**Product:** a 2.5 inch FPV racing quadcopter, flown by the picture from its nose camera

**Who and why**
- A hobby brand sells it to club racers with small tracks. They crash often and repair at the field.

**Performance**
- Three minutes of hard flying on a three-cell pack (11.1 V), at a mean draw of 90 W
- 1.8 N of lift per rotor on a four-cell pack
- At most 160 g with the three-cell pack
- Swept outline within 195 x 165 mm
- Camera tilt from level to at least 40 degrees, set with hand tools

**Knocks and handling**
- 75 N up or down at any motor, or sideways at the camera, breaks nothing in the frame
- The cover bears a hand pressing with 30 N while the pack is strapped on
- A broken arm is changed at the field without soldering
- Nose and tail are told apart at 20 m, even after scratches
- The electronics can be looked over, and USB plugged in, with the cover on

**Must fit**
- Pack: 63 x 21 x 16 mm, 42 g, 450 mAh, XT30 socket
- Camera: 19 mm across two M2 side threads
- Circuit boards: M2 holes on a 20 x 20 mm square
- Spare propellers: 1.5 mm shaft, two M2 screws 5 mm apart
- Spare motors: four M2 screws on a 9 mm circle
- Micro-B plugs up to 10.6 x 8.5 mm

**Volume and cost**
- 10,000 a year
- At most 60 dollars ex works, without the pack

**Maker**
- A contract factory for small motors, electronics and plastic parts
- It can't cut carbon-fibre sheet. Its rigid sheet for frames comes in 0.8, 1.6 and 3.2 mm only.

---

**What the flying asks**

I budget 128 g with the pack, but the parts add up to nearer 144 g, so each rotor carries 0.144 x 9.81 / 4 = 0.35 N in hover. Full lift of 1.8 N is about five times that. The pack holds 0.45 x 11.1 = 5.0 Wh, and three minutes at 90 W take 4.5 Wh. That leaves a tenth, so there is no energy to spare for mass.

Flight loads are small. Crashes size the frame: 75 N at a motor is over forty times full lift. For a blade strike I take 30 N sideways at the propeller hub.

**Where the rotors and arms go**

The propellers sweep 63.5 mm. I space the motors 111 mm lengthwise and 85 mm across, which gives an outline of 174.5 x 148.5 mm. Using the whole allowance would stretch the motor diagonal from 140 to 166 mm, with longer levers on every arm and no more lift.

A one-piece frame has the fewest pieces, but one broken arm scraps it and the whole craft must be stripped. I choose separate arms between two plates. Radial arms would run under the board stack's screws at 10 mm from both centre lines. Mine lie at 48 degrees to the body instead, and meet in pairs ahead of those screws and behind them. Each arm has two bolts of its own, and a third in the seam keys the pair.

**Two kinds of arm**

Carbon sheet is out, since the factory can't cut it. Its board line does drill and rout bare glass-epoxy (FR4), so the rear arms and the plates are of that, masked black. I keep the trade's name "carbon arm" for the rear ones. At its most stressed section, 30 mm from the motor, a rear arm is 7.9 mm wide. In 3.2 mm stock it bears 300 MPa x 7.9 x 3.2² / 6 / 30 = 135 N. In 1.6 mm it would bear 34 N, which fails. The laminate must be a high-Tg grade, because the motors reach 100 °C; the model still names plain FR4.

The front arms must mark the nose. A white mask on laminate scratches off; white plastic is white all through. At 20,000 arms a year a mould also beats printing on cost, and these are the arms that hit gates first, so the spare should be cheap. They are of 30% glass-filled nylon (PA6-GF30), 4 mm thick. The stress peaks about 34 mm from the motor, where they are 10.7 mm wide, and 75 N makes 75 x 34 / (10.7 x 4² / 6) = 89 MPa. I count on 110 MPa in damp nylon, so a front arm bears about 90 N. It is weaker than a rear one, and it should break before the plates do. Both faces are alike, so one mould serves left and right.

A 0.8 mm packer under the rear roots makes 3.2 mm up to 4 mm. Both plates are 1.6 mm, so every frame screw passes through 7.2 mm of frame and one length, M2 x 10, serves all ten places.

**Motors that lift 1.8 N**

The ideal power for 1.8 N through a 63.5 mm disc is √(1.8³ / (2 x 1.2 x 0.00317)) = 28 W. With a figure of merit of 0.45, which I assume, that becomes 62 W. At 38,000 rpm (3,980 rad/s) the torque is 15.6 mN m. A motor of 4,500 rpm/V gives 60 / (2π x 4,500) = 2.1 mN m an ampere: 17 mN m at 8 A, and 25 mN m at 12 A while it speeds up. It drives the propeller directly.

The factory makes motors, so I buy the stator core, wire, magnets, bearings and small fittings, and make the rest. The base and bell cap are turned and milled from aluminium 6061, and the rotor ring is turned from steel. The shaft is headed from wire, which wastes less than turning at 40,000 a year, then hardened and ground. Lift pulls the shaft upwards. A circlip and a shim pass that pull to the lower bearing, which sits against a shoulder in the base.

The propellers are moulded in unfilled nylon, which the factory can fill into blades this thin. A left-hand and a right-hand mould are needed.

**Camera, cover and nose**

The camera hangs between two ears of a moulded nylon nose mount. Its two side screws clamp cover, ears and camera together, so two screws set the tilt and also hold the cover's front. A fin under the lens stops it at level, and the cover stops it at 50 degrees. The ears thicken towards a rounded root for side knocks.

The cover is smoked polycarbonate with a polished window and frosted flanks, moulded in one piece. Opaque nylon would hide the boards. Its rear stands on two aluminium posts, and its rim arches to 13.4 mm above the arms, over the USB plug.

**Boards and wires**

Motor board, flight board and video transmitter stack on the 20 mm square, with the receiver on top. Steel screws run right through, so no nylon thread takes a knock. The motor board has four 12 A channels. Three wires from each motor run along the arm to pads on its top. The front ones pass outside the nose mount and the rear ones enter from the tail.

The XT30 plug stands on a lug of the main plate and is tied down, so a tug doesn't reach the solder. The capacitor stands outside the cover on a tongue of the motor board, in a fillet of epoxy.

**Building and mending it**

The motors are built first. The stack screws then go into the main plate, followed by arms, packer, clamp plate, nose mount and posts. Next come motors, boards, camera, cover and propellers, and last the grip pad, pack and strap.

To change an arm, the pilot takes off the pack, cuts the cable tie that holds the receiver's antenna to the cover, passes the antenna back through its vent, takes off the cover and lifts out the camera if it is in the way. He undoes the motor's four screws and the arm's three, loosens the rest and draws the arm out. The motor stays on its wires; on the rear left arm a second cable tie is cut.

**Check against the brief**

- Three minutes at 90 W: not shown. On paper a tenth of a new pack is left, but that leaves out its sag at 8 A; an aged pack may fall short. To be tested; if it fails, the buyer must be asked about a larger pack.
- Lift of 1.8 N: open. It needs 15.6 mN m of the 17 at 8 A, a margin of under a tenth on an assumed figure of merit; thrust and current are to be tested.
- Mass: met on paper. The budget is 128 g; the parts' volumes and listed weights add up to nearer 144 g, still under 160 g. To be weighed.
- Outline: met, 174.5 x 148.5 mm of 195 x 165 mm.
- Tilt: met, 0 to 50 degrees where 40 are asked, with a hex key.
- 75 N at a motor: the arms bear about 90 N in front and 135 N behind, and I estimate 130 N for the plates. To be tested. At the tip of its bumper, 15 mm further out, a front arm bears only about 60 N.
- 75 N at the camera: I estimate 150 N for the pair of ears. To be tested with the cover on.
- 30 N on the cover: four supports share it; the crown is to be tested.
- Arm change without soldering: met, at the cost of a new cable tie and heat-shrink sleeve for the antenna, and of a second tie at the rear left.
- Nose and tail: white arms in front, black behind; to be tried at 20 m, also with the rear arms' black mask scratched through.
- USB with the cover on: not settled. I expect the largest plug to pass under the rim with only about half a millimetre to spare, but the flight board is drawn without its socket. Its place must be fixed, and the rim raised if the plug touches.
- View of the electronics with the cover on: met in part. The upper boards show through the window. Behind the frosted flanks the lower ones show only at their edges under the rim, so the flanks must be polished like the window, to let one look in between the boards. That isn't in the model yet; whether it shows enough is to be tried.
- Interfaces: met as drawn for pack (63 x 21 x 16 mm, XT30), camera (19 mm), boards (20 mm square), propellers (1.5 mm shaft, screws 5 mm apart) and motors (9 mm circle).
- 60 dollars: not costed; a priced parts list is needed before release. Moulded front arms, laminate from the board line and headed shafts serve it.

Some weak spots stay open. The front arms probably ring at 170 to 200 Hz, which the rotors pass through below hover speed; how much of it reaches the gyro is to be measured. Four cells at full throttle draw 32 A through a plug that bears 30 A for a minute, so that is for seconds only. The motor board needs moving air at full throttle. For both reasons the flight board must cut full throttle back after some seconds, to the 15 A that the plug bears steadily, which it isn't yet set to do; how many seconds the plug, and the motor board in still air, can bear is to be tested. There is no fuse, so the plug is the only hard switch, and it sits little more than 3 mm below the blades' sweep. That can't stay, since a hand that pulls it on a runaway craft can be cut: the plug must move to where a hand can pull it clear of the blades. Where that is, how its leads are kept out of them and what they weigh has to be worked out. Until then the need for a safe switch is missed: the model that follows still lacks this move, and it can't be released without it.

design.py (build123d, millimetres) builds the pieces and their assembly, and ends with product, the parts list, where each made piece names the folder of its shop programs. Its other words: bodies: what moves as one, the first standing still; joins: how the copies of a body hold; joints: a tree, each at 0 in the pose drawn; holds_by: the pair that keeps a setting, or hand, or load; flexible: thin and springy; stops: copies that meet at the end of a range; cables: drawn only; order: each copy with the way it comes from, and how far; show: about six seconds of the product at work; in_place: wound, tied or threaded where it sits; yearly: how many are made in a year; spec: the ratings, loads, sizes and flows of such a product; drives: what moves each axis; balances: it walks, flies, swims or balances; tolerances: datums, sizes and fits that matter, by piece. Part 1 of 2:

FILE: design.py
"""R: a 2.5 inch FPV racing quadcopter with nylon arms in front and carbon arms behind.

x points forward and y to the left. Heights called h stand on the top face of the arms.
"""
import functools
import math

from build123d import *


ON_FLOOR = (Align.CENTER, Align.CENTER, Align.MIN)
HANGING = (Align.CENTER, Align.CENTER, Align.MAX)
SIDES = (1, -1)

# Fasteners: M2 throughout
M2, M2_PITCH, M2_CLEAR = 2, 0.4, 2.2
M2_CLOSE = 2.1  # the drilled holes that locate the arms
HEAD_D, HEAD_H, HEAD_KEY = 3.5, 1.1, 1.5
FLANGE_D, FLANGE_T = 4.6, 0.3  # the front motor screws' flange
SOCKET_R = 3.7  # room round a nut for a 4 mm socket
NUT_AF, NUT_H, LOCK_NUT_H = 4, 1.6, 2.2
SHORT_SCREW, FLANGED_SCREW, MIDDLE_SCREW, LONG_SCREW, STACK_SCREW = 5, 6, 7, 10, 20

# Rotors 1 to 4: rear right, front right, front left, rear left
MOTOR_X, MOTOR_Y = 55.5, 42.5
CORNERS = [(-1, -1), (1, -1), (1, 1), (-1, 1)]
SPINS = [-1, 1, -1, 1]  # 1: anticlockwise from above
BLADE_ANGLES = [320, 353, 46, 227]

# Arms: u runs outward from the motor's axis, v to the side that faces the middle of the craft
CARBON_T = 3.2
NYLON_T, ARM_ANGLE = 4, 48
ARM_DRAFT, ARM_EDGE_R = 1, 0.5
PACKER_T = NYLON_T - CARBON_T
MOTOR_PCD, CIRCLIP_HOLE = 9, 4.5  # the 9 mm M2 pattern of 11xx motors
ROOT_X, ROOT_W, ROOT_END, ROOT_GAP = 12, 3.3, 34, 0.05
OUTER_BOLT, INNER_BOLT, SEAM_BOLT = (26, 6), (19.7, 3.3), (31.5, 0)
NYLON_PAD_R, CARBON_PAD_R = 7.7, 6.8
BUMPER_HOLE = 9

# Centre plates, pack and strap
PLATE_T, PLATE_END, PLATE_SIDE, PLATE_WAIST, KEY_NOTCH = 1.6, 34.5, 9.6, 10.5, 3
PACK_L, PACK_W, PACK_H = 63, 21, 16
PAD_L, PAD_W, PAD_T, PAD_R = 30, 18, 3, 3
STRAP_X, STRAP_W, STRAP_T = 3, 15, 0.8
STRAP_TAIL, STRAP_HEAD = -22, 35
PAD_Z = STRAP_T + PACK_H
CLAMP_Z = PAD_Z + PAD_T
DECK = CLAMP_Z + PLATE_T + NYLON_T

# Motor 1106, 9 slots and 12 poles; heights from its seat on the arm
MOTOR_D, MOTOR_H = 14.2, 14
FOOT_H, RELIEF_H, RELIEF_R = 2.4, 1.6, 3.25
BEARING_D, BEARING_W, SHAFT_D = 4, 2, 1.5  # bearing 681X
SEAT_D = BEARING_D - 0.01  # the middle of N7
INNER_RING_D, BALL_PCD, BALL_D = 2.3, 2.7, 0.8
TUBE_D, TUBE_BORE, TUBE_TOP, SHOULDER_D = 4.96, 3.2, 11.1, 6
AIR_SLOT_R = 5
BASE_SLOTS, CAP_SLOTS = (4, 14, 2.5, 0), (6, 28, 1.5, 30)  # count, arc, width, angle of the first
STATOR_D, STATOR_H, STATOR_BORE, YOKE_D, STATOR_Z = 11, 6, 5, 6.5, 4
TEETH, TOOTH_W, SHOE_R, SHOE_W = 9, 1.4, 4.9, 2.7  # over 0.05 of epoxy; the slots open 0.8 for wire of 0.25 over its enamel
END_TURN = 1.05
POLES, AIR_GAP, MAGNET_W, BOND = 12, 0.2, 2.45, 0.02
RING_BORE, RING_Z, RING_H = 12.8, 2.9, 8
SPIGOT_PRESS, SPIGOT_LEAD, CAP_BORE = 0.03, 0.2, 11.7
COMB_D, COMB_H, COMB_NOTCH = 12.7, 0.8, 2.5
MAGNET_TOP = STATOR_Z + STATOR_H
SHIM_D, SHIM_T = 2.5, 0.3
COLLAR_D, COLLAR_H = 2.3, 0.5
CAP_ROOF = TUBE_TOP + COLLAR_H
CAP_SHOULDER, CAP_SEAT_D, CAP_SEAT_H = 12.7, 8, 0.3
CLIP_D, CLIP_T, GROOVE_D, GROOVE_W = 2.9, 0.3, 1.2, 0.35  # circlip DIN 6799 1.2
END_PLAY, SHAFT_PLAY, KNURL_D = 0.1, 0.01, 1.55
CLIP_Z = -SHIM_T - END_PLAY - CLIP_T
SHAFT_FOOT, SHAFT_TOP = -1.7, 18.5
PILOT_D, PILOT_TO = 1.45, -0.25  # the shaft's grooved end, which leads through the bearings; the circlip suits 1.4 to 2
WIRE_D, WIRE_PITCH, WIRE_H = 1.3, 1.35, 1.05
TAIL_D, TAIL_RISE, TAIL_END = 0.6, -4.35, -9.5
JOINT_D, JOINT_PITCH, JOINT_TO = 1.6, 1.65, -11.5
SLEEVE_FROM, SLEEVE_TO, SLEEVE_WALL = -7.3, -12.5, 0.25
SLEEVE_NOSE = -5.4  # where the lead sleeve ends, inside the base

# Propeller 2.5 x 1.9 x 3 on the T-mount of 11xx motors; its screws enter the bell by one diameter
HUB_D, HUB_H, HUB_BORE, PROP_SCREW_PITCH, PROP_SCREW_HOLE = 9.6, 5, 1.55, 5, 2.1
BLADES, CAMBER = 3, 0.04
# radius, leading edge (y, z), trailing edge (y, z), thickness
BLADE_ROWS = [
    (2.8, (3.3, 4.1), (-2.6, 0.7), 1.7), (5, (4.7, 4.4), (-3.4, 0.5), 1.5), (8, (5.5, 4.6), (-4.3, 0.6), 1.25),
    (12, (5.8, 4.6), (-4.5, 0.8), 1.05), (17, (5.7, 4.5), (-4, 1.1), 0.9), (22, (5.3, 4.4), (-3.5, 1.5), 0.85),
    (26, (4.7, 4.2), (-3.1, 1.8), 0.8), (29, (3.8, 3.9), (-2.8, 1.9), 0.75), (30.7, (2.2, 3.2), (-2.9, 1.6), 0.75),
    (31.6, (-0.5, 2.2), (-3.1, 1.3), 0.7)]
FOIL = [(0, 0.4), (0.03, 0.76), (0.1, 0.93), (0.3, 1), (0.55, 0.98), (0.78, 0.9), (0.92, 0.72), (1, 0.33)]  # share of the chord, share of the thickness

# Canopy: x, half width, h of the crown, fullness of the section
CANOPY_ROWS = [
    (-35.5, 5.5, 6.5, 2.4), (-34.3, 7, 9, 2.4), (-32.3, 8.8, 12, 2.6), (-29, 10.9, 15.3, 2.8), (-24, 13.2, 19.3, 3),
    (-19, 15.1, 22.6, 3.4), (-13, 16.9, 25.6, 3.9), (-6, 17.7, 27.7, 4.2), (1, 17.4, 28.7, 4.1), (8, 16.3, 29.3, 3.8),
    (15, 15.1, 29.6, 3.5), (22, 14.2, 29.5, 3.6), (28, 13.3, 28.9, 3.9), (33, 12.1, 27.2, 3.9), (37, 9.9, 23.7, 3.4),
    (40.5, 7.1, 18.3, 2.8), (43, 4.4, 11.5, 2.4), (44.2, 3, 6.5, 2.2)]
CANOPY_FOOT, CANOPY_WALL, CANOPY_DRAFT = 3, 1.15, 1.5
# The rim arches over the USB socket, clear of the largest micro-B plug (10.6 x 8.5)
RIM = [(-60, 6), (-40, 8.2), (-24, 9.6), (-10, 12.7), (0, 13.4), (16, 11.8), (30, 9.5), (50, 6.5), (70, 4)]
WINDOW_TIP, WINDOW_RISE = 22, 0.6
WINDOW_EDGE = [(16, 6), (8, 6.7), (0, 6.8), (-8, 6.2), (-15, 4.8), (-22.8, 2)]
VENTS = [[(-0.8, 19), (3.8, 19), (7.8, 25), (-0.8, 24.6)], [(-9.8, 18.5), (-3.4, 18.5), (-3, 24.2), (-9.8, 23.2)],
         [(-17, 16.5), (-12.2, 17.8), (-12.2, 22.2), (-18.6, 19.5)]]
NOSE_OPENING = [(30.5, 34), (32.6, 16.5), (37.5, 11.8), (52, 9.5), (52, 34)]
TAIL_SLOT_X, TAIL_SLOT_L, TAIL_SLOT_W = -27.2, 5.4, 2
POCKET_D, POCKET_FLOOR, RECESS_D = 5, 1, 4.6
STANDOFF_D, STANDOFF_L = 3.5, 10
BOSS_H = PLATE_T + STANDOFF_L

# Micro camera, 19 mm across its two M2 side threads, and the nose mount. It is flown up to 40 degrees
PIVOT_X, PIVOT_H, TILT, TILT_MOST = 29.3, 16, 15, 50
CAMERA_W, CAMERA_BACK, CAMERA_FRONT, CAMERA_THREAD = 19, -6, 3, 3.4
CASE_W, CAMERA_BOSS_R = 17.8, 2
LENS_D, LENS_FRONT, LOCK_RING_D, GLASS_D = 9.6, 11.2, 10.6, 7
CAMERA_PLUG = (-9.25, 4, 5.5)
EAR_Y, EAR_R, EAR_DRAFT, EAR_PLAY, EAR_LEAD = 10.6, 2.5, 0.5, 0.1, 0.4
CRADLE_Y, CRADLE_DROP, SEAT_PLAY = 9.05, 0.9, 0.05
CHEEK_L, CHEEK_T, CHEEK_PLAY, CHEEK_LEAD, SADDLE_Y, SADDLE_RISE = 5.6, 1, 0.2, 1, 9.7, 1.7
CAMERA_SCREW_Y = EAR_Y + CHEEK_PLAY + CHEEK_T
MOUNT_FLOOR, MOUNT_BACK, MOUNT_TIP = 1.2, 22.2, 47.5
NUT_FLOOR = 1  # under the nose nuts, so that the frame screws pass right through them
FIN_FOOT, FIN_TOP = (35.8, 44.8), (38.2, 39.5)  # back and front; the camera's case swings past behind the top
PLINTH_H, PLINTH_END = 2.8, 36.4
EAR_BACK, EAR_FRONT, EAR_FOOT_Y, EAR_FLARE_Z, EAR_ROOT_R = 24.4, 33.8, 11.9, 12.3, 2

# Board stack on the 20 x 20 mm M2 pattern
STACK_PITCH, LOWER_SPACER, UPPER_SPACER, SPACER_D = 20, 5, 6, 4
ESC_L, ESC_W, ESC_T = 32, 26, 1.6
ESC_LEDGE = 1.5  # more width on the left, which sets the pack's pads apart from the shunts
FC_W, FC_T, BOARD_R = 26, 1, 2
VTX_W, VTX_T, CAN_H = 25, 1.2, 1.6
RX_X, RX_L, RX_W, RX_T, TAPE_T = 0.6, 10, 17, 1.2, 0.8
ESC_H = PLATE_T + NUT_H
FC_H = ESC_H + ESC_T + LOWER_SPACER
VTX_H = FC_H + FC_T + UPPER_SPACER
TAPE_H = VTX_H + VTX_T + CAN_H
PHASE_X, PHASE_PITCH, PHASE_PAD = 14.5, 2.7, (2.2, 1.8)  # surface pads on top
PHASE_YS = [(2.5 - lane) * PHASE_PITCH for lane in range(3)]
INLET_Y, INLET_PLUS_X, INLET_MINUS_X, INLET_HOLE, INLET_PAD = 12.3, 1.4, 5.9, 2.1, 2.8
HEADER_AT, HEADER_PITCH, HEADER_BASE, HEADER_PIN = (0, 0), 1.27, 1.5, 0.4
HEADER_PINS = [(k % 2 - 0.5, 1.5 - k // 2) for k in range(7)]  # column and row; the eighth place is the key
FC_PAD_X, VIDEO_PAD_YS, RADIO_PAD_YS = 11.6, (-6.4, -4.9, -3.4, -1.9, -0.4), (3.4, 4.9, 6.4)
BUZZER_AT, BUZZER_W, BUZZER_H = (-9.8, -4.6), 4, 2
CAP_X, CAP_Y, CAP_H, CAP_D, CAP_L = -2.7, 22.6, ESC_H + ESC_T, 8, 20
CAP_PITCH, CAP_LEG_D, CAP_HOLE, CAP_WAIST = 3.5, 0.6, 0.8, 1.8
TONGUE_R, TONGUE_ROOT, BEAD_R, BEAD_H = 5.1, 8, 4.9, 2.6  # the capacitor's seat on the motor board, and its epoxy

# XT30 plug and socket, on edge; the plug is tied down on a lug of the main plate, over 3 mm below the blades
PACK_WIRE_D = 2.3
XT_W, XT_T, XT_POLES, XT_PLUG_L, XT_SOCKET_L, XT_MATE = 10.2, 5.2, 5, 9.8, 3.8, 5
XT_AT, XT_HEADING = (-18.6, 20.6, PLATE_T + XT_W / 2), 192
XT_GRIP_AT, XT_GRIP_L, XT_GRIP_DEPTH = 1, 2, 0.3
LUG_FROM, LUG_TO, LUG_ROOT = -1.5, 8, -20  # along the plug, and where the lug meets the plate's side

# Antennas and cable ties
DIPOLE_FROM, DIPOLE_TO, DIPOLE_D, WHIP_D = (-9, 0, 21), (-21, 0, 17.6), 3.6, 1.3
ROD_FOOT, ROD_TIP, ROD_D, ROD_BARE = (-8.4, -18.8, 18), (-25.5, -6, 52.5), 3.4, 16
TIE_X, TIE_W, TIE_T = -7, 2.5, 0.8
SMALL_TIE_W, SMALL_TIE_T, ARM_TIE_U = 1.8, 0.6, -28


def polar(r, degrees):
    return r * math.cos(math.radians(degrees)), r * math.sin(math.radians(degrees))


def on_arm(x, y):
    """A point of the frame's front left quarter, as u and v of that arm."""
    point = Vector(x - MOTOR_X, y - MOTOR_Y).rotate(Axis.Z, -ARM_ANGLE)
    return point.X, point.Y


def off_arm(u, v):
    point = Vector(u, v).rotate(Axis.Z, ARM_ANGLE)
    return point.X + MOTOR_X, point.Y + MOTOR_Y


def off_plug(along, inboard):
    point = Vector(along, inboard).rotate(Axis.Z, XT_HEADING)
    return point.X + XT_AT[0], point.Y + XT_AT[1]


def mirrored(points):
    """Each point of the front left quarter, in all four quarters."""
    return [(sx * x, sy * y) for x, y in points for sx, sy in CORNERS]


MOTOR_HOLES = [polar(MOTOR_PCD / 2, 45 + 90 * k) for k in range(4)]
JOINT_YS = [JOINT_PITCH * (1 - lane) for lane in range(3)]
PROP_HOLES = [(side * PROP_SCREW_PITCH / 2, 0) for side in SIDES]
STACK_HOLES = mirrored([(STACK_PITCH / 2, STACK_PITCH / 2)])
TAIL_BOLT = (-SEAM_BOLT[0], 0)
FRAME_HOLES = [*mirrored([OUTER_BOLT, INNER_BOLT]), SEAM_BOLT, TAIL_BOLT]
MOUNT_HOLES = [(OUTER_BOLT[0], side * OUTER_BOLT[1]) for side in SIDES] + [SEAM_BOLT]
NOSE_NUTS = [Location((x, y), 0 if y else 30) for x, y in MOUNT_HOLES]
STANDOFFS = [(-OUTER_BOLT[0], side * OUTER_BOLT[1]) for side in SIDES]
PLUG_TIE_AT = XT_GRIP_AT + XT_GRIP_L / 2
PLUG_TIE_HOLE = off_plug(PLUG_TIE_AT, XT_T / 2 + SMALL_TIE_T / 2)
CAP_LEGS = [CAP_X + side * CAP_PITCH / 2 for side in SIDES]  # plus, minus


def rounded(corners):
    """A face through corners (x, y, radius)."""
    with BuildSketch(mode=Mode.PRIVATE) as shape:
        with BuildLine():
            Polyline([corner[:2] for corner in corners], close=True)
        make_face()
        for x, y, radius in corners:
            if radius:
                fillet(shape.vertices().sort_by_distance((x, y))[0], radius)
    return shape.sketch


def turned(profile):
    """A half section through (radius, z)."""
    return Face(Wire.make_polygon([(r, 0, z) for r, z in profile]))


# ---------------------------------------------------------------- frame

def arm_outline(pad_r, blend, inner_edge, bumper, outer_edge):
    """Beam, motor pad and bumper."""
    root = [(*on_arm(ROOT_END, ROOT_GAP), 0.6), (*on_arm(ROOT_X, ROOT_GAP), 0.6), (*on_arm(ROOT_X, ROOT_W), 2)]
    with BuildSketch(mode=Mode.PRIVATE) as outline:
        add(rounded([*root, *inner_edge, *bumper, *outer_edge]))
        Circle(pad_r)
        fillet([v for v in outline.vertices() if abs(math.hypot(v.X, v.Y) - pad_r) < 1e-3], blend)
    return outline.sketch


ROOT_HOLES = [on_arm(*bolt) for bolt in (OUTER_BOLT, INNER_BOLT, SEAM_BOLT)]


def make_nylon_arm():
    """Solid, and alike on both faces, so that one arm serves left and right. With the motor on it, it rings at 170 Hz, and it bears 90 N there."""
    with BuildPart() as arm:
        extrude(arm_outline(NYLON_PAD_R, 6, [(-38, 4.1, 60), (0, 3.7, 0)], [(4, 5.2, 0), (18.5, 0, 1.8), (4, -5.2, 0)],
                            [(0, -3.9, 0), (-33, -6, 25), (-42.5, -10.2, 2)]), NYLON_T / 2, dir=(0, 0, 1))
        draft(arm.faces().sort_by(Axis.Z)[1:-1], Plane.XY, ARM_DRAFT)
        fillet(arm.faces().sort_by(Axis.Z)[-1].edges(), ARM_EDGE_R)
        mirror(about=Plane.XY)
        with Locations(*MOTOR_HOLES, *ROOT_HOLES):
            Hole(M2_CLEAR / 2)
        Hole(CIRCLIP_HOLE / 2)
    return arm.part


def make_carbon_arm():
    """The weave's warp runs along the arm."""
    with BuildPart() as arm:
        extrude(arm_outline(CARBON_PAD_R, 4, [(-46, 2.6, 15), (0, 2.9, 0)], [(3, 5.4, 0), (13.5, 2.4, 2), (13.5, -2.4, 2), (3, -5.4, 0)],
                            [(0, -2.4, 0), (-30, -4.6, 40), (-42.5, -10.2, 2)]), CARBON_T, dir=(0, 0, 1))
        with Locations(*MOTOR_HOLES, (BUMPER_HOLE, 0)):
            Hole(M2_CLEAR / 2)
        with Locations(*ROOT_HOLES):
            Hole(M2_CLOSE / 2)
        Hole(CIRCLIP_HOLE / 2)
    return arm.part


PLATE_TIP = [(PLATE_END, 4, 3), (28, PLATE_SIDE, 4)]


def plate_outline(waist, rear_left=None):
    """Both plates have the same ends, over the arms' roots."""
    half = [*PLATE_TIP, *waist]
    rear = [(-x, y, r) for x, y, r in reversed(half)]
    left = [*half, *rear_left, *rear[len(waist):]] if rear_left else [*half, *rear]
    return rounded([*left, *((x, -y, r) for x, y, r in reversed([*half, *rear]))])


def make_main_plate():
    """Lies on the arms and carries the board stack."""
    waist = [(15.5, PLATE_SIDE, 3), (12, 12.8, 2.5), (8, 12.8, 2.5), (5, PLATE_WAIST, 3)]
    lug = [(-12.5, 12.8, 3), (*off_plug(LUG_FROM, -XT_T / 2), 1.5), (*off_plug(LUG_TO, -XT_T / 2), 1), (*off_plug(LUG_TO, XT_T / 2), 2), (LUG_ROOT, PLATE_SIDE, 1.5)]
    with BuildPart() as plate:
        extrude(plate_outline(waist, [*((-x, y, r) for x, y, r in waist[:1:-1]), *lug]), PLATE_T)
        extrude(rounded([(x, y, 3) for x, y in mirrored([(8, 5.5)])]), PLATE_T, dir=(0, 0, 1), mode=Mode.SUBTRACT)
        with Locations(*FRAME_HOLES):
            Hole(M2_CLOSE / 2)
        with Locations(*STACK_HOLES, PLUG_TIE_HOLE):
            Hole(M2_CLEAR / 2)
    return plate.part


def make_clamp_plate():
    """Lies under the arms."""
    with BuildPart() as plate:
        extrude(plate_outline([(15.5, PLATE_SIDE, 10), (11, PLATE_WAIST, 10)]), PLATE_T)
        with BuildSketch():
            with GridLocations(13, 0, 2, 1):
                RectangleRounded(9, 10, 3)
            with Locations(*STACK_HOLES):
                Circle(KEY_NOTCH / 2)
        extrude(amount=PLATE_T, mode=Mode.SUBTRACT)
        with Locations(*FRAME_HOLES):
            Hole(M2_CLOSE / 2)
    return plate.part


def make_root_packer():
    """Lies under the carbon arms' roots, and makes them up to the nylon arms' thickness."""
    half = [(-x, y, r) for x, y, r in (*PLATE_TIP, (22.5, PLATE_SIDE, 3), (15.5, ROOT_W + 1.5, 2))]
    with BuildPart() as packer:
        extrude(rounded([*half, *((x, -y, r) for x, y, r in reversed(half))]), PACKER_T, dir=(0, 0, 1))
        with Locations([(x, y) for x, y in FRAME_HOLES if x < 0]):
            Hole(M2_CLEAR / 2)
    return packer.part


def make_grip_pad():
    """Keeps the pack from sliding, and off the screw heads."""
    with BuildPart() as pad:
        with BuildSketch():
            RectangleRounded(PAD_L, PAD_W, PAD_R)
        extrude(amount=PAD_T)
    return pad.part


def make_nose_mount():
    """A plinth with three nut pockets and a prow, two ears with a cradle for the camera's bosses, and a fin on which its lens rests when level.
    The ears grow longer and thicker towards a rounded root, since they take the canopy's knocks: the roots bear 200 N sideways, the eyes 150 N.
    Two scallops let a socket reach the arms' nuts. Only the prow is seen"""
    pivot_z, lean = PIVOT_H - PLATE_T, math.tan(math.radians(EAR_DRAFT))
    top, shoulder, seat = pivot_z + EAR_R, pivot_z + SADDLE_RISE - 0.3, CAMERA_BOSS_R + SEAT_PLAY
    half = [(MOUNT_BACK, EAR_FOOT_Y, 1), (28, EAR_FOOT_Y, 6), (33.4, EAR_Y, 2), (38, 5.5, 6)]
    plan = rounded([*half, (MOUNT_TIP + 3, 0, 2.6), *((x, -y, r) for x, y, r in reversed(half))])
    with BuildPart() as mount:
        ear = [(EAR_FOOT_Y + 0.2, 0, 0), (EAR_FOOT_Y + 0.2, PLINTH_H, 0), (EAR_Y, EAR_FLARE_Z, 0), (EAR_Y, top, 0),
               (CRADLE_Y, top, 0), (CRADLE_Y - (top - PLINTH_H) * lean, PLINTH_H, EAR_ROOT_R)]
        extrude(Plane.YZ * rounded([*ear, *((-y, z, r) for y, z, r in reversed(ear))]), MOUNT_TIP, dir=(1, 0, 0))
        with BuildSketch(Plane.XZ):
            with Locations((PIVOT_X, pivot_z)):
                Circle(EAR_R)
            add(rounded([(MOUNT_BACK - 0.5, 0, 0), (PLINTH_END + 1, 0, 0), (PLINTH_END, PLINTH_H, 0), (EAR_FRONT, PLINTH_H, 1.5),
                         (PIVOT_X + EAR_R - 0.05, pivot_z - 0.5, 0), (PIVOT_X, shoulder, 0), (EAR_BACK, shoulder, 1)]))
        extrude(amount=EAR_FOOT_Y + 1, both=True, mode=Mode.INTERSECT)
        with Locations((PLINTH_END, 0)):
            Box(MOUNT_TIP, 2 * EAR_FOOT_Y + 1, MOUNT_FLOOR, align=ON_FLOOR)
        with BuildPart(mode=Mode.INTERSECT) as outline:
            extrude(plan, top + 1, dir=(0, 0, 1))
            draft(outline.faces().sort_by(Axis.Z)[1:-1], Plane.XY, EAR_DRAFT)
        with BuildPart(mode=Mode.SUBTRACT):
            face, ledge, mouth = CAMERA_W / 2 + EAR_PLAY, pivot_z - CRADLE_DROP, top - 1
            flank = [(face, pivot_z - EAR_R), (face, mouth), (face + EAR_LEAD, top), (face + EAR_LEAD, top + 1)]
            with BuildSketch(Plane.YZ):
                Polygon(*flank, *((-y, z) for y, z in reversed(flank)), align=None)
            extrude(amount=MOUNT_TIP)
            with BuildSketch(Plane.XZ):
                with Locations((PIVOT_X, pivot_z)):
                    Circle(seat)
                Polygon((PIVOT_X, ledge), (PLINTH_END, ledge), (PLINTH_END, top + 1), (PIVOT_X - seat - 0.5, top + 1), (PIVOT_X - seat, pivot_z), align=None)
            extrude(amount=EAR_Y, both=True, mode=Mode.INTERSECT)
        with BuildSketch(Plane.XY.offset(NUT_FLOOR)):
            with Locations(*NOSE_NUTS):
                RegularPolygon(NUT_AF / 2 + 0.05, 6, major_radius=False)
        extrude(amount=PLINTH_H + EAR_ROOT_R, mode=Mode.SUBTRACT)
        with Locations([(INNER_BOLT[0], side * INNER_BOLT[1]) for side in SIDES]):
            Hole(SOCKET_R)
        for z, (back, front), width in ((MOUNT_FLOOR, FIN_FOOT, 1.3), (pivot_z - LENS_D / 2, FIN_TOP, 1.1)):
            with BuildSketch(Plane.XY.offset(z)):
                with Locations(((back + front) / 2, 0)):
                    Rectangle(front - back, width)
        loft()
        with Locations(*MOUNT_HOLES):
            Hole(M2_CLEAR / 2, MOUNT_FLOOR)
        with Locations(Plane.XZ * Pos(PIVOT_X, pivot_z)):
            Hole(M2_CLEAR / 2)
    return mount.part


# ---------------------------------------------------------------- canopy

def canopy_section(x, half, crown, fullness):
    lean, points = math.tan(math.radians(CANOPY_DRAFT)), []
    for k in range(17):
        across, up = polar(1, 180 * k / 16)
        reach = (abs(across) ** fullness + abs(up) ** fullness) ** (-1 / fullness)
        rise = (crown - CANOPY_FOOT) * reach * abs(up)
        points.append(Vector(x, (half - rise * lean) * reach * across, CANOPY_FOOT + rise))
    return Wire([Edge.make_spline(points, parameters=list(range(17))), Edge.make_line(points[-1], points[0])])


@functools.cache
def canopy_body(wall=0.0):
    """The teardrop, or the room that lies a wall's thickness inside it."""
    tail, nose = CANOPY_ROWS[0][0], CANOPY_ROWS[-1][0]
    rows = []
    for x, half, crown, fullness in CANOPY_ROWS:
        to_end = (2 * x - tail - nose) / (nose - tail)
        rows.append((x - 0.95 * wall * to_end ** 5, half - wall * (1 - 0.3 * to_end ** 8), crown - wall * (1 - 0.3 * to_end ** 8), fullness))
    return Solid.make_loft([canopy_section(*row) for row in rows])


def under_rim():
    with BuildPart(mode=Mode.PRIVATE) as below:
        with BuildSketch(Plane.XZ):
            with BuildLine():
                Spline(RIM)
                Polyline(RIM[-1], (RIM[-1][0], -20), (RIM[0][0], -20), RIM[0])
            make_face()
        extrude(amount=50, both=True)
    return below.part


def window_prism(inset):
    edge = [(x, y - inset) for x, y in WINDOW_EDGE]
    edge[-1] = (edge[-1][0] + inset, edge[-1][1])
    with BuildPart(mode=Mode.PRIVATE) as prism:
        with BuildSketch(Plane.XY.offset(BOSS_H)):
            with BuildLine():
                for side in SIDES:
                    Spline([(x, side * y) for x, y in edge])
                    Line((edge[0][0], side * edge[0][1]), (WINDOW_TIP - 1.4 * inset, 0))
                Line(edge[-1], (edge[-1][0], -edge[-1][1]))
            make_face()
        extrude(amount=25, dir=(0, 0, 1))
    return prism.part


def with_window(wall=0.0):
    """The teardrop with its raised, polished window, or the room that lies a wall's thickness inside them."""
    with BuildPart(mode=Mode.PRIVATE) as body:
        add(window_prism(wall))
        add(Pos(0, 0, WINDOW_RISE) * canopy_body(wall), mode=Mode.INTERSECT)
        add(canopy_body(wall))
    return body.part


def canopy_skin():
    """The outside, less what is open from above: nose, tail slot and screw pockets."""
    with BuildPart(mode=Mode.PRIVATE) as skin:
        add(with_window())
        extrude(Plane.XZ * rounded([(x, h, 4 if k in (1, 2) else 0) for k, (x, h) in enumerate(NOSE_OPENING)]), 20, both=True, mode=Mode.SUBTRACT)
        with BuildSketch(Plane.XY.offset(BOSS_H)):
            with Locations((TAIL_SLOT_X, 0)):
                SlotOverall(TAIL_SLOT_L, TAIL_SLOT_W)
        extrude(amount=12, mode=Mode.SUBTRACT)
        with Locations([(x, y, BOSS_H + POCKET_FLOOR) for x, y in STANDOFFS]):
            Cone(POCKET_D / 2 - 0.1, POCKET_D / 2 + 0.1, 10, align=ON_FLOOR, mode=Mode.SUBTRACT)
            Cylinder(M2_CLEAR / 2, 3 * POCKET_FLOOR, mode=Mode.SUBTRACT)
    return skin.part


def canopy_cheek(side):
    lean, face, foot, top = math.tan(math.radians(EAR_DRAFT)), EAR_Y + CHEEK_PLAY, PIVOT_H - 4.5, PIVOT_H + 13
    with BuildPart(mode=Mode.PRIVATE) as cheek:
        with BuildSketch(Plane.XY.offset(foot)):
            with Locations((PIVOT_X, side * (SADDLE_Y + 3))):
                Rectangle(CHEEK_L, 6)
        extrude(amount=top - foot, taper=-EAR_DRAFT)
        with BuildPart(mode=Mode.SUBTRACT):
            with BuildSketch(Plane.XZ):
                with Locations((PIVOT_X, PIVOT_H + SADDLE_RISE)):
                    Rectangle(2 * CHEEK_L, 10, align=(Align.CENTER, Align.MAX))
                with Locations((PIVOT_X, PIVOT_H)):
                    Circle(EAR_R + SEAT_PLAY)
            extrude(amount=20, both=True)
            ramp = [(0, foot - 1), (face + CHEEK_LEAD, foot - 1), (face + CHEEK_LEAD, foot), (face + 2 * lean, PIVOT_H - 2), (face - 4 * lean, PIVOT_H + 4), (0, PIVOT_H + 4)]
            extrude(Plane.YZ * rounded([(side * y, h, 0) for y, h in ramp]), MOUNT_TIP, dir=(1, 0, 0), mode=Mode.INTERSECT)
    return cheek.part


def canopy_room():
    """The inside, less two bosses for the standoffs, and two cheeks that ramp onto the nose mount's ears and stop on them with a saddle."""
    with BuildPart(mode=Mode.PRIVATE) as room:
        add(with_window(CANOPY_WALL))
        with BuildSketch(Plane.XY.offset(BOSS_H)):
            with Locations([(x, y + math.copysign(4, y)) for x, y in STANDOFFS]):
                SlotCenterToCenter(8, POCKET_D + 2 * CANOPY_WALL - 0.2, rotation=90)
        extrude(amount=12, taper=-1, mode=Mode.SUBTRACT)
        for side in SIDES:
            add(canopy_cheek(side), mode=Mode.SUBTRACT)
    return room.part


def canopy_side_openings(side):
    """Three vents, and the recess and hole of a camera screw."""
    flank = Plane.XZ.offset(-side * SADDLE_Y)
    with BuildPart(mode=Mode.PRIVATE) as openings:
        for vent in VENTS:
            extrude(flank * rounded([(x, h, 1.2) for x, h in vent]), 12, dir=(0, side, 0))
        with BuildSketch(flank):
            with Locations((PIVOT_X, PIVOT_H)):
                Circle(M2_CLEAR / 2)
        extrude(amount=3, dir=(0, side, 0))
        with BuildSketch(Plane.XZ.offset(-side * CAMERA_SCREW_Y)):
            with Locations((PIVOT_X, PIVOT_H)):
                Circle(RECESS_D / 2)
        extrude(amount=10, dir=(0, side, 0))
    return openings.part


def make_canopy():
    with BuildPart() as canopy:
        add(canopy_skin())
        add(under_rim(), mode=Mode.SUBTRACT)
        add(canopy_room(), mode=Mode.SUBTRACT)
        for side in SIDES:
            add(canopy_side_openings(side), mode=Mode.SUBTRACT)
    return canopy.part


# ---------------------------------------------------------------- propellers

def blade_section(r, leading, trailing, thickness):
    nose, tail = Vector(r, *leading), Vector(r, *trailing)
    arch = 4 * CAMBER * (nose - tail).length
    upper, lower = ([nose + (tail - nose) * s + Vector(0, 0, arch * s * (1 - s) + way * thickness * share / 2) for s, share in FOIL] for way in SIDES)
    steps = [s + k / 40 for k, (s, _) in enumerate(FOIL)]
    return Wire([Edge.make_spline(upper, parameters=steps), Edge.make_line(upper[-1], lower[-1]),
                 Edge.make_spline(lower, parameters=steps), Edge.make_line(lower[0], upper[0])])


@functools.cache
def blade():
    return Solid.make_loft([blade_section(*row) for row in BLADE_ROWS])


def make_ccw_propeller():
    with BuildPart() as propeller:
        revolve(turned([(0, 0), (HUB_D / 2 - 0.05, 0), (HUB_D / 2, HUB_H / 2), (HUB_D / 2 - 0.05, HUB_H), (0, HUB_H)]), Axis.Z)
        fillet(propeller.edges().filter_by(GeomType.CIRCLE).sort_by(Axis.Z)[-1], 0.3)
        with PolarLocations(0, BLADES):
            add(blade())
        Hole(HUB_BORE / 2)
        with Locations(*PROP_HOLES):
            Hole(PROP_SCREW_HOLE / 2)
    return propeller.part


def make_cw_propeller():
    with BuildPart() as propeller:
        add(make_ccw_propeller())
        mirror(about=Plane.XZ, mode=Mode.REPLACE)
    return propeller.part


# ---------------------------------------------------------------- motor

def air_slots(count, arc, width, first):
    with BuildSketch(mode=Mode.PRIVATE) as slots:
        for k in range(count):
            with BuildLine(mode=Mode.PRIVATE) as path:
                CenterArc((0, 0), AIR_SLOT_R, first + 360 * k / count - arc / 2, arc)
            SlotArc(path.line.edge(), width)
    return slots.sketch


def make_motor_base():
    """Four feet under a ring, and the tube that carries the stator and both bearings."""
    seat, bore, lead = SEAT_D / 2, TUBE_BORE / 2, 0.1
    with BuildPart() as base:
        revolve(turned([
            (seat + lead, 0), (MOTOR_D / 2 - 0.2, 0), (MOTOR_D / 2, 0.2), (MOTOR_D / 2, FOOT_H), (SHOULDER_D / 2, FOOT_H),
            (SHOULDER_D / 2, STATOR_Z), (TUBE_D / 2, STATOR_Z), (TUBE_D / 2, TUBE_TOP - lead), (TUBE_D / 2 - lead, TUBE_TOP),
            (seat + lead, TUBE_TOP), (seat, TUBE_TOP - lead), (seat, TUBE_TOP - BEARING_W), (bore, TUBE_TOP - BEARING_W),
            (bore, BEARING_W), (seat, BEARING_W), (seat, lead)]), Axis.Z)
        with PolarLocations(MOTOR_D / 2, 4):
            Cylinder(RELIEF_R, RELIEF_H, align=ON_FLOOR, mode=Mode.SUBTRACT)
        extrude(air_slots(*BASE_SLOTS), FOOT_H, dir=(0, 0, 1), mode=Mode.SUBTRACT)
        with Locations(*MOTOR_HOLES):
            Hole(M2 / 2)
    return base.part


def make_stator_core():
    """Thirty bonded laminations, drawn as one, with the epoxy coat that insulates slots and end faces."""
    with BuildPart() as core:
        with BuildSketch():
            with PolarLocations(SHOE_R, TEETH):
                Rectangle(1, SHOE_W, align=(Align.MIN, Align.CENTER))
                Rectangle(2, TOOTH_W, align=(Align.MAX, Align.CENTER))
            Circle(STATOR_D / 2, mode=Mode.INTERSECT)
            Circle(YOKE_D / 2)
            Circle(STATOR_BORE / 2, mode=Mode.SUBTRACT)
        extrude(amount=STATOR_H)
    return core.part


def winding_tail(y):
    """Comes down through an air slot, and leaves under the base's ring for the joint at y."""
    with BuildLine(mode=Mode.PRIVATE) as tail:
        bends = [(TAIL_RISE, y / 2, STATOR_Z - 0.7), (TAIL_RISE, y / 2, WIRE_H), *([(SLEEVE_FROM + 0.4, y, WIRE_H)] if y else []), (TAIL_END, y, WIRE_H)]
        FilletPolyline(*bends, radius=0.7)
    return Solid.sweep(Plane(tail.wire() @ 0, z_dir=tail.wire() % 0) * Face(Wire.make_circle(TAIL_D / 2)), tail.wire())


def make_stator_winding():
    """Nine coils of twelve turns, the wires that join them in delta, and three tails that leave under the base's ring."""
    middle, inner, outer = STATOR_Z + STATOR_H / 2, YOKE_D / 2 + 0.1, SHOE_R - 0.02
    with BuildPart(mode=Mode.PRIVATE) as coil:
        for r, width in ((inner, 2.3), (outer, 3.2)):
            with BuildSketch(Plane.YZ.offset(r)):
                with Locations((0, middle)):
                    RectangleRounded(width, STATOR_H + 2 * END_TURN, 1)
        loft()
        with Locations((0, 0, middle)):
            Box(STATOR_D, TOOTH_W, STATOR_H, mode=Mode.SUBTRACT)
    with BuildPart() as winding:
        with PolarLocations(0, TEETH):
            add(coil.part)
        with BuildSketch(Plane.XY.offset(STATOR_Z - END_TURN + 0.1)):
            Circle(outer - 0.1)
            Circle(inner + 0.4, mode=Mode.SUBTRACT)
        extrude(amount=0.6)
        for y in JOINT_YS:
            add(winding_tail(y))
    return winding.part


def make_joint_sleeve():
    """Heat-shrink over one soldered joint, from the tail's enamel to the wire's silicone."""
    with BuildPart() as sleeve:
        with BuildSketch(Plane.YZ.offset(JOINT_TO)):
            Circle(JOINT_D / 2)
            Circle(TAIL_D / 2, mode=Mode.SUBTRACT)
        extrude(amount=SLEEVE_FROM - JOINT_TO)
        with BuildSketch(Plane.YZ.offset(JOINT_TO)):
            Circle(WIRE_D / 2 + 0.02)
        extrude(amount=TAIL_END - JOINT_TO, mode=Mode.SUBTRACT)
    return sleeve.part


def sleeve_nose():
    """The lead sleeve's end, shrunk down on the bare tails, under the base's ring."""
    height = 2 * (RELIEF_H - BOND - WIRE_H)
    with BuildPart(mode=Mode.PRIVATE) as nose:
        with BuildSketch(Plane.YZ.offset(SLEEVE_FROM)):
            with Locations((0, WIRE_H)):
                SlotCenterToCenter(2 * JOINT_PITCH, height)
        extrude(amount=SLEEVE_NOSE - SLEEVE_FROM)
    return nose.part


def make_lead_sleeve():
    """Heat-shrink that bundles the three sleeved joints, and runs on into the base."""
    with BuildPart() as sleeve:
        with BuildSketch(Plane.YZ.offset(SLEEVE_TO)):
            with Locations((0, WIRE_H)):
                SlotCenterToCenter(2 * JOINT_PITCH, JOINT_D + 2 * SLEEVE_WALL)
            with Locations([(y, WIRE_H) for y in JOINT_YS]):
                Circle(JOINT_D / 2, mode=Mode.SUBTRACT)
        extrude(amount=SLEEVE_FROM - SLEEVE_TO)
        add(sleeve_nose())
        for y in JOINT_YS:
            add(winding_tail(y), mode=Mode.SUBTRACT)
    return sleeve.part


def make_lead_potting():
    """Epoxy that fills the relief and the air slot round the tails, and anchors the lead sleeve in the base."""
    with BuildPart() as potting:
        with BuildSketch(Plane.XY.offset(0.2)):
            with Locations((-MOTOR_D / 2, 0)):
                Circle(RELIEF_R)
            Circle(MOTOR_D / 2 - 0.3, mode=Mode.INTERSECT)
        extrude(amount=RELIEF_H - 0.2)
        extrude(Pos(0, 0, 0.2) * air_slots(1, *BASE_SLOTS[1:3], 180), FOOT_H - 0.2, dir=(0, 0, 1))
        add(sleeve_nose(), mode=Mode.SUBTRACT)
        for y in JOINT_YS:
            add(winding_tail(y), mode=Mode.SUBTRACT)
    return potting.part


def make_bell_cap():
    """Takes the shaft, the rotor ring and the propeller's two screws; six slots let the air through. A comb under the spigot spaces and stops the magnets"""
    spigot, seam, foot = (RING_BORE + SPIGOT_PRESS) / 2, RING_Z + RING_H, MAGNET_TOP - COMB_H
    with BuildPart() as cap:
        revolve(turned([
            (SHAFT_D / 2, CAP_ROOF), (CAP_BORE / 2, CAP_ROOF), (CAP_BORE / 2, foot), (COMB_D / 2 - SPIGOT_LEAD, foot), (COMB_D / 2, foot + SPIGOT_LEAD),
            (COMB_D / 2, MAGNET_TOP), (spigot, MAGNET_TOP + SPIGOT_LEAD), (spigot, seam), (MOTOR_D / 2, seam), (MOTOR_D / 2, CAP_SHOULDER),
            (CAP_SEAT_D / 2, MOTOR_H - CAP_SEAT_H), (CAP_SEAT_D / 2, MOTOR_H), (SHAFT_D / 2, MOTOR_H)]), Axis.Z)
        with BuildSketch():
            with PolarLocations(CAP_BORE / 2, POLES):
                Rectangle(2, COMB_NOTCH)
        extrude(amount=MAGNET_TOP, mode=Mode.SUBTRACT)
        extrude(air_slots(*CAP_SLOTS), MOTOR_H, dir=(0, 0, 1), mode=Mode.SUBTRACT)
        with Locations(*PROP_HOLES):
            Hole(M2 / 2)
    return cap.part


def tube(outside, bore, length):
    with BuildPart() as ring:
        Cylinder(outside / 2, length, align=ON_FLOOR)
        Hole(bore / 2)
    return ring.part


def make_rotor_ring():
    """The bell's steel wall, which closes the magnets' field."""
    return tube(MOTOR_D, RING_BORE, RING_H)


def make_rotor_magnet():
    with BuildPart() as magnet:
        with BuildSketch():
            Circle(RING_BORE / 2 - BOND)
            Circle(STATOR_D / 2 + AIR_GAP, mode=Mode.SUBTRACT)
            Rectangle(RING_BORE, MAGNET_W, align=(Align.MIN, Align.CENTER), mode=Mode.INTERSECT)
        extrude(amount=STATOR_H)
    return magnet.part


def make_motor_shaft():
    """The cap is pressed over the knurl onto a collar, which rests on the upper bearing."""
    r, pilot, end = (SHAFT_D - SHAFT_PLAY) / 2, PILOT_D / 2, 0.15
    with BuildPart() as shaft:
        revolve(turned([
            (0, SHAFT_FOOT), (pilot - end, SHAFT_FOOT), (pilot, SHAFT_FOOT + end), (pilot, CLIP_Z), (GROOVE_D / 2, CLIP_Z), (GROOVE_D / 2, CLIP_Z + GROOVE_W),
            (pilot, CLIP_Z + GROOVE_W), (pilot, PILOT_TO), (r, PILOT_TO), (r, TUBE_TOP), (COLLAR_D / 2, TUBE_TOP), (COLLAR_D / 2, CAP_ROOF),
            (KNURL_D / 2, CAP_ROOF), (KNURL_D / 2, MOTOR_H - 0.2), (r, MOTOR_H - 0.2),
            (r, SHAFT_TOP - end), (r - end, SHAFT_TOP), (0, SHAFT_TOP)]), Axis.Z)
    return shaft.part


def make_bearing_outer_ring():
    shield = INNER_RING_D / 2 + 0.02
    with BuildPart() as ring:
        revolve(turned([(1.65, 0), (BEARING_D / 2, 0), (BEARING_D / 2, BEARING_W), (1.65, BEARING_W), (1.65, BEARING_W - 0.1),
                        (shield, BEARING_W - 0.1), (shield, 0.1), (1.65, 0.1)]), Axis.Z)
        with Locations((0, 0, BEARING_W / 2)):
            Torus(BALL_PCD / 2, BALL_D / 2)
    return ring.part


def make_bearing_inner_ring():
    with BuildPart() as ring:
        add(tube(INNER_RING_D, SHAFT_D, BEARING_W))
        with Locations((0, 0, BEARING_W / 2)):
            Torus(BALL_PCD / 2, BALL_D / 2 + 0.01, mode=Mode.SUBTRACT)
    return ring.part


def make_shim():
    return tube(SHIM_D, SHAFT_D + 0.05, SHIM_T)


def make_circlip():
    with BuildPart() as clip:
        with BuildSketch():
            Circle(CLIP_D / 2)
            Circle(GROOVE_D / 2, mode=Mode.SUBTRACT)
            Polygon((0, -0.5), (0.5, -0.5), (2, -1.1), (2, 1.1), (0.5, 0.5), (0, 0.5), align=None, mode=Mode.SUBTRACT)
        extrude(amount=CLIP_T)
    return clip.part


# ---------------------------------------------------------------- fasteners

def button_screw(length):
    with BuildPart() as screw:
        with BuildSketch(Plane.XZ):
            with BuildLine():
                Polyline((1, HEAD_H), (0, HEAD_H), (0, -length), (M2 / 2 - 0.2, -length), (M2 / 2, 0.2 - length), (M2 / 2, 0), (HEAD_D / 2, 0), (HEAD_D / 2, 0.25))
                RadiusArc((HEAD_D / 2, 0.25), (1, HEAD_H), -1.5)
            make_face()
        revolve(axis=Axis.Z)
        with BuildSketch(Plane.XY.offset(HEAD_H)):
            RegularPolygon(HEAD_KEY / 2, 6, major_radius=False)
        extrude(amount=-0.8, mode=Mode.SUBTRACT)
    return screw.part


def make_motor_screw():
    """Its flange spreads the load on a nylon arm: 14 MPa at the 0.07 N m to which it is tightened, half of what the arm bears for good."""
    with BuildPart() as screw:
        add(button_screw(FLANGED_SCREW))
        Cylinder(FLANGE_D / 2, FLANGE_T, align=ON_FLOOR)
    return screw.part


def make_nut():
    with BuildPart() as nut:
        with BuildSketch():
            RegularPolygon(NUT_AF / 2, 6, major_radius=False)
        extrude(amount=NUT_H)
        revolve(turned([(0, 0), (2, 0), (2.4, 0.25), (2.4, NUT_H - 0.25), (2, NUT_H), (0, NUT_H)]), Axis.Z, mode=Mode.INTERSECT)
        Hole(M2 / 2)
    return nut.part


def make_lock_nut():
    """A nut with a crown that holds the nylon ring."""
    with BuildPart() as nut:
        add(make_nut())
        with Locations((0, 0, NUT_H)):
            Cone(1.9, 1.6, LOCK_NUT_H - NUT_H, align=ON_FLOOR)
        Hole(M2 / 2)
    return nut.part


# ---------------------------------------------------------------- boards and electrics

def board(length, width, thickness):
    with BuildPart() as blank:
        with BuildSketch():
            RectangleRounded(length, width, BOARD_R)
        extrude(amount=thickness)
        with Locations(*STACK_HOLES):
            Hole(M2_CLEAR / 2)
    return blank.part

def make_motor_board():
    """Four sensorless channels of 12 A. 
    the plated holes for the pack lead and, in a tongue, for the capacitor lie beside the main plate."""
    x, right, left, tip = ESC_L / 2, -ESC_W / 2, ESC_W / 2 + ESC_LEDGE, CAP_Y + TONGUE_R
    tongue = [(CAP_X + TONGUE_ROOT, left, 2), (CAP_X + TONGUE_R - 1, tip, 4.6), (CAP_X - TONGUE_R + 1, tip, 4.6), (CAP_X - TONGUE_ROOT, left, 2)]
    with BuildPart() as esc:
        extrude(rounded([(-x, right, BOARD_R), (x, right, BOARD_R), (x, left, BOARD_R), *tongue, (-x, left, BOARD_R)]), ESC_T, dir=(0, 0, 1))
        with Locations(*STACK_HOLES):
            Hole(M2_CLEAR / 2)
        with Locations((INLET_PLUS_X, INLET_Y), (INLET_MINUS_X, INLET_Y)):
            Hole(INLET_HOLE / 2)
        with Locations([(x, CAP_Y) for x in CAP_LEGS]):
            Hole(CAP_HOLE / 2)
    return esc.part


def make_flight_board():
    """Processor, gyro, video overlay, buzzer, USB and the 5 V converter."""
    return board(FC_W, FC_W, FC_T)


def header_pins():
    return Locations([(column * HEADER_PITCH, row * HEADER_PITCH) for column, row in HEADER_PINS])


def make_pin_header():
    """Keyed: it has no eighth pin."""
    with BuildPart() as header:
        Box(3.4, 4 * HEADER_PITCH, HEADER_BASE, align=ON_FLOOR)
        with header_pins():
            Box(HEADER_PIN, HEADER_PIN, HEADER_BASE + 2.8, align=ON_FLOOR)
    return header.part


def make_pin_socket():
    """Its eighth way is plugged: a flight board that is turned round stands on a pin, and makes no contact."""
    with BuildPart() as socket:
        Box(3.6, 4 * HEADER_PITCH + 0.4, LOWER_SPACER - HEADER_BASE - 0.2, align=HANGING)
        with Locations((0, 0, -0.4)):
            with header_pins():
                Box(HEADER_PIN, HEADER_PIN, LOWER_SPACER, align=HANGING, mode=Mode.SUBTRACT)
    return socket.part


def make_buzzer():
    with BuildPart() as buzzer:
        Box(BUZZER_W, BUZZER_W, BUZZER_H, align=ON_FLOOR)
        with Locations((0, 0, BUZZER_H)):
            Hole(0.4, 0.6)
    return buzzer.part


def make_video_transmitter():
    """Board, shield can, and the antenna socket between two beads of silicone."""
    with BuildPart() as vtx:
        add(board(VTX_W, VTX_W, VTX_T))
        with Locations((RX_X, 0, VTX_T)):
            Box(RX_L - 1, 13, CAN_H, align=ON_FLOOR)
        with Locations((-6.5, 0, VTX_T)):
            Cylinder(1, 1.2, align=ON_FLOOR)
            with GridLocations(0, 7.6, 1, 2):
                Cone(2.1, 1.6, 2.4, align=ON_FLOOR)
    return vtx.part


def make_receiver():
    with BuildPart() as receiver:
        with BuildSketch():
            RectangleRounded(RX_L, RX_W, 1)
        extrude(amount=RX_T)
        with Locations((0, 0, RX_T)):
            with GridLocations(0, 5.6, 1, 2):
                Box(4, 4, 0.9, align=ON_FLOOR)
            with Locations((3.4, 0)):
                Box(1.6, 3.2, 0.7, align=ON_FLOOR)
    return receiver.part


def make_foam_tape():
    with BuildPart() as tape:
        Box(RX_L - 1, 12, TAPE_T, align=ON_FLOOR)
    return tape.part


def make_camera():
    """Case with two M2 inserts, back cover, knurled lock ring and lens barrel, looking along x."""
    with BuildPart() as camera:
        with BuildSketch(Plane.YZ.offset(CAMERA_BACK)):
            RectangleRounded(CASE_W, CAMERA_W, 4)
        extrude(amount=CAMERA_FRONT - CAMERA_BACK)
        chamfer(camera.faces().sort_by(Axis.X)[-1].edges(), 1)
        with BuildSketch(Plane.YZ.offset(CAMERA_BACK)):
            RectangleRounded(15.4, 15, 1)
        extrude(amount=-1.5)
        Cylinder(CAMERA_BOSS_R, CAMERA_W, rotation=(90, 0, 0))
        for d, start, end in ((8, CAMERA_FRONT, 7.2), (LENS_D, 7.2, LENS_FRONT)):
            with BuildSketch(Plane.YZ.offset(start)):
                Circle(d / 2)
            extrude(amount=end - start)
        chamfer(camera.faces().sort_by(Axis.X)[-1].edges(), 0.4)
        with BuildSketch(Plane.YZ.offset(4.2)):
            Circle(LOCK_RING_D / 2)
            with PolarLocations(LOCK_RING_D / 2, 24):
                Circle(0.35, mode=Mode.SUBTRACT)
        extrude(amount=2.2)
        with Locations([Location((0, side * CAMERA_W / 2, 0), (-90 * side, 0, 0)) for side in SIDES]):
            Cylinder(M2 / 2, CAMERA_THREAD, align=HANGING, mode=Mode.SUBTRACT)
    return camera.part


def make_lens_glass():
    with BuildPart() as glass:
        with BuildSketch(Plane.XZ):
            with BuildLine():
                Polyline((0, 1.2), (0, 0), (GLASS_D / 2, 0))
                TangentArc((0, 1.2), (GLASS_D / 2, 0), tangent=(1, 0))
            make_face()
        revolve(axis=Axis.Z)
    return glass.part


def make_camera_plug():
    with BuildPart() as plug:
        Box(3.5, 7, 3.2)
        with Locations((0, 0, 1.6)):
            Box(3.5, 2, 0.6, mode=Mode.SUBTRACT)
    return plug.part


def capacitor_can():
    with BuildPart(mode=Mode.PRIVATE) as can:
        Cylinder(CAP_D / 2, CAP_L, align=ON_FLOOR)
        fillet(can.edges().filter_by(GeomType.CIRCLE), 0.6)
        with Locations((0, 0, CAP_WAIST)):
            Torus(CAP_D / 2 + 0.2, 0.5, mode=Mode.SUBTRACT)
    return can.part


def make_capacitor():
    """The can sits on the motor board's tongue; its straight legs are clipped under it."""
    with BuildPart() as capacitor:
        add(capacitor_can())
        with Locations((0, 0, CAP_L)):
            Cylinder(CAP_D / 2 - 0.8, 0.4, mode=Mode.SUBTRACT)
        with GridLocations(CAP_PITCH, 0, 2, 1):
            Cylinder(CAP_LEG_D / 2, ESC_T + 0.5, align=HANGING)
    return capacitor.part


def make_capacitor_bead():
    """A fillet of epoxy from the board up over the can's waist, which keeps knocks and shaking off the legs."""
    inside = CAP_D / 2 - 0.5
    with BuildPart() as bead:
        revolve(turned([(inside, 0), (BEAD_R, 0), (BEAD_R, 0.3), (CAP_D / 2 + 0.3, BEAD_H), (inside, BEAD_H)]), Axis.Z)
        add(capacitor_can(), mode=Mode.SUBTRACT)
    return bead.part


def make_capacitor_top():
    """The bare aluminium end of the can, with its scored vent."""
    with BuildPart() as top:
        Cylinder(CAP_D / 2 - 0.8, 0.2, align=HANGING)
        with PolarLocations(0, 2, angular_range=180):
            Box(CAP_D - 3, 0.2, 0.16, mode=Mode.SUBTRACT)
    return top.part


def xt30_section(inset):
    """XT30: square at the plus pole, which lies below, and round at the minus pole."""
    y, z = XT_T / 2 - inset, XT_W / 2 - inset
    return Plane.YZ * rounded([(-y, -z, 0.4), (y, -z, 0.4), (y, z, y - 0.4), (-y, z, y - 0.4)])


def make_xt30_plug():
    """A finger groove runs round it, next to the leads."""
    with BuildPart() as plug:
        extrude(xt30_section(0), XT_PLUG_L, dir=(1, 0, 0))
        extrude(Pos(XT_GRIP_AT, 0, 0) * (xt30_section(-1) - xt30_section(XT_GRIP_DEPTH)), XT_GRIP_L, dir=(1, 0, 0), mode=Mode.SUBTRACT)
        extrude(Pos(XT_PLUG_L, 0, 0) * xt30_section(0.6), XT_MATE, dir=(-1, 0, 0), mode=Mode.SUBTRACT)
        with BuildSketch(Plane.YZ.offset(XT_PLUG_L - XT_MATE)):
            with GridLocations(0, XT_POLES, 1, 2):
                Circle(1)
        extrude(amount=XT_MATE - 0.8)
    return plug.part


def make_xt30_socket():
    """The pack's half, plugged in."""
    with BuildPart() as socket:
        extrude(xt30_section(0), XT_SOCKET_L, dir=(1, 0, 0))
        extrude(xt30_section(0.62), XT_MATE - 0.2, dir=(-1, 0, 0))
        with BuildSketch(Plane.YZ):
            with GridLocations(0, XT_POLES, 1, 2):
                Circle(1)
        extrude(amount=-XT_MATE, mode=Mode.SUBTRACT)
    return socket.part


def make_plug_tie():
    """Lies in the plug's groove and passes through and under the main plate's lug, so that no tug reaches the leads. Its head is inboard"""
    y, top, foot = XT_T / 2, XT_W / 2 - XT_GRIP_DEPTH, -XT_W / 2 - PLATE_T
    neck = y - XT_GRIP_DEPTH
    with BuildPart() as tie:
        for grow, mode in ((SMALL_TIE_T, Mode.ADD), (0, Mode.SUBTRACT)):
            side = [(y + grow, foot - grow, grow), (y + grow, -top, 0), (neck + grow, 1.5 - top, 0), (neck + grow, top + grow, neck - 0.4 + grow)]
            extrude(Plane.YZ.offset(PLUG_TIE_AT) * rounded([*side, *((-y, z, r) for y, z, r in reversed(side))]), SMALL_TIE_W / 2, both=True, mode=mode)
        with Locations((PLUG_TIE_AT, y + 1.15, -1.8)):
            Box(2.8, 2.2, 2.6)
    return tie.part


def make_battery_pack():
    with BuildPart() as pack:
        Box(PACK_L, PACK_W, PACK_H, align=ON_FLOOR)
        fillet(pack.edges(), 1.5)
    return pack.part


def make_strap():
    """Round the pack and the clamp plate; the buckle end stands out on the left and the tail on the right."""
    top = CLAMP_Z + PLATE_T
    half, lap = PACK_W / 2, top + STRAP_T
    with BuildPart() as strap:
        for grow, mode in ((STRAP_T, Mode.ADD), (0, Mode.SUBTRACT)):
            corners = [(-half - grow, STRAP_T - grow, 1.5 + grow), (half + grow, STRAP_T - grow, 1.5 + grow), (half + grow, top + grow, grow), (-half - grow, top + grow, grow)]
            extrude(Plane.YZ * rounded(corners), STRAP_W / 2, both=True, mode=mode)
        path = [(STRAP_TAIL, lap - 5), (-half - 4, lap), (half + 6, lap), (STRAP_HEAD - 5, lap - 2)]
        lower = [(y, z, 4 if k in (1, 2) else 0) for k, (y, z) in enumerate(path)]
        extrude(Plane.YZ * rounded([*lower, *((y, z + STRAP_T, r) for y, z, r in reversed(lower))]), STRAP_W / 2, both=True)
        with BuildSketch(Plane.XY.offset(lap - 2.4)):
            with Locations((0, STRAP_HEAD - 3)):
                RectangleRounded(STRAP_W, 6, 1.5)
                Rectangle(STRAP_W - 3.6, 2.4, mode=Mode.SUBTRACT)
        extrude(amount=1.6)
    return strap.part


def make_video_antenna():
    """A sleeve dipole on its short lead, which ends in a U.FL plug."""
    axis = Vector(DIPOLE_TO) - Vector(DIPOLE_FROM)
    plug = Vector(-6.5, 0, VTX_H + VTX_T + 1.2)
    with BuildPart() as antenna:
        with Locations(Plane(DIPOLE_FROM, z_dir=axis)):
            Cylinder(DIPOLE_D / 2, axis.length, align=ON_FLOOR)
            Cylinder(0.9, 3, align=HANGING)
        with Locations(plug):
            Cylinder(1.3, 3.4, align=ON_FLOOR)
    return antenna.part


def make_video_whip():
    """The dipole's bare end leaves through the tail slot and droops over the tail."""
    way = (Vector(DIPOLE_TO) - Vector(DIPOLE_FROM)).normalized()
    with BuildPart() as whip:
        with BuildLine(mode=Mode.PRIVATE) as path:
            Spline(DIPOLE_TO, (-25, 0, 16.6), (-30, 0, 16), (-34, -1, 13.4), (-36.2, -2.8, 10), tangents=[way, (-0.4, -0.5, -0.8)])
        sweep(Plane(DIPOLE_TO, z_dir=way) * Face(Wire.make_circle(WHIP_D / 2)), path.wire())
    return whip.part


def rod_plane():
    axis = Vector(ROD_TIP) - Vector(ROD_FOOT)
    return Plane(ROD_FOOT, x_dir=Vector(0, -1, 0).cross(axis), z_dir=axis), axis.length


def make_antenna_tie():
    """A cable tie through the middle right vent and under the rim; its tail stiffens the receiver's antenna."""
    plane, length = rod_plane()
    inside, outside, low, high = -15.2, -17.45, 12.85, VENTS[1][0][1]
    with BuildPart() as tie:
        for grow, mode in ((TIE_T, Mode.ADD), (0, Mode.SUBTRACT)):
            corners = [(outside - grow, low - grow, grow), (inside + grow, low - grow, grow), (inside + grow, high + grow, grow), (outside - grow, high + grow, grow)]
            extrude(Plane.YZ.offset(TIE_X) * rounded(corners), TIE_W / 2, both=True, mode=mode)
        with Locations((TIE_X - 0.5, outside - 1.7, high - 1.6)):
            Box(4.2, 3, 3.6)
        with Locations(plane):
            Box(TIE_W, TIE_T, length - 2, align=ON_FLOOR)
    return tie.part


def make_antenna_sleeve():
    """Heat-shrink over the tie's tail and the receiver's antenna wire."""
    length = rod_plane()[1] - ROD_BARE
    with BuildPart() as sleeve:
        Cylinder(ROD_D / 2, length, align=ON_FLOOR)
        fillet(sleeve.edges().filter_by(GeomType.CIRCLE).sort_by(Axis.Z)[-1], 0.7)
        Box(TIE_W, TIE_T, length - 2, align=ON_FLOOR, mode=Mode.SUBTRACT)
    return sleeve.part


def make_arm_tie():
    """Holds the rear left motor's wires on their arm; its tail is left uncut."""
    inner, outer, over = -2.76, 5, WIRE_H + WIRE_D / 2 + 0.05
    with BuildPart() as tie:
        for grow, mode in ((SMALL_TIE_T, Mode.ADD), (0, Mode.SUBTRACT)):
            corners = [(inner - grow, -CARBON_T - grow, grow), (outer + grow, -CARBON_T - grow, grow), (outer + grow, grow / 2, 0),
                       (3.8, over + grow, 1), (-1.4, over + grow, 1), (inner - grow, grow / 2, 0)]
            extrude(Plane.YZ.offset(ARM_TIE_U) * rounded(corners), SMALL_TIE_W / 2, both=True, mode=mode)
        with Locations((ARM_TIE_U, -1.2, over + 1.3)):
            Box(2.8, 2.6, 2.2)
        with BuildSketch(Plane.XY.offset(over + 1.4)):
            with BuildLine():
                Polyline((ARM_TIE_U + 0.7, -0.6), (-23, -5.2), (-19.6, -9.6), (-20.2, -10), (-24.3, -6.4), (ARM_TIE_U - 0.7, -1.8), close=True)
            make_face()
        extrude(amount=SMALL_TIE_T, dir=(0, 0, 1))
    return tie.part


# ---------------------------------------------------------------- places

def at(x, y, h, turn=0):
    return Location((x, y, DECK + h), (0, 0, turn))


UPSIDE_DOWN = Rot(180, 0, 0)
MOTORS = [at(sx * MOTOR_X, sy * MOTOR_Y, 0, sy * (90 - sx * (90 - ARM_ANGLE))) for sx, sy in CORNERS]
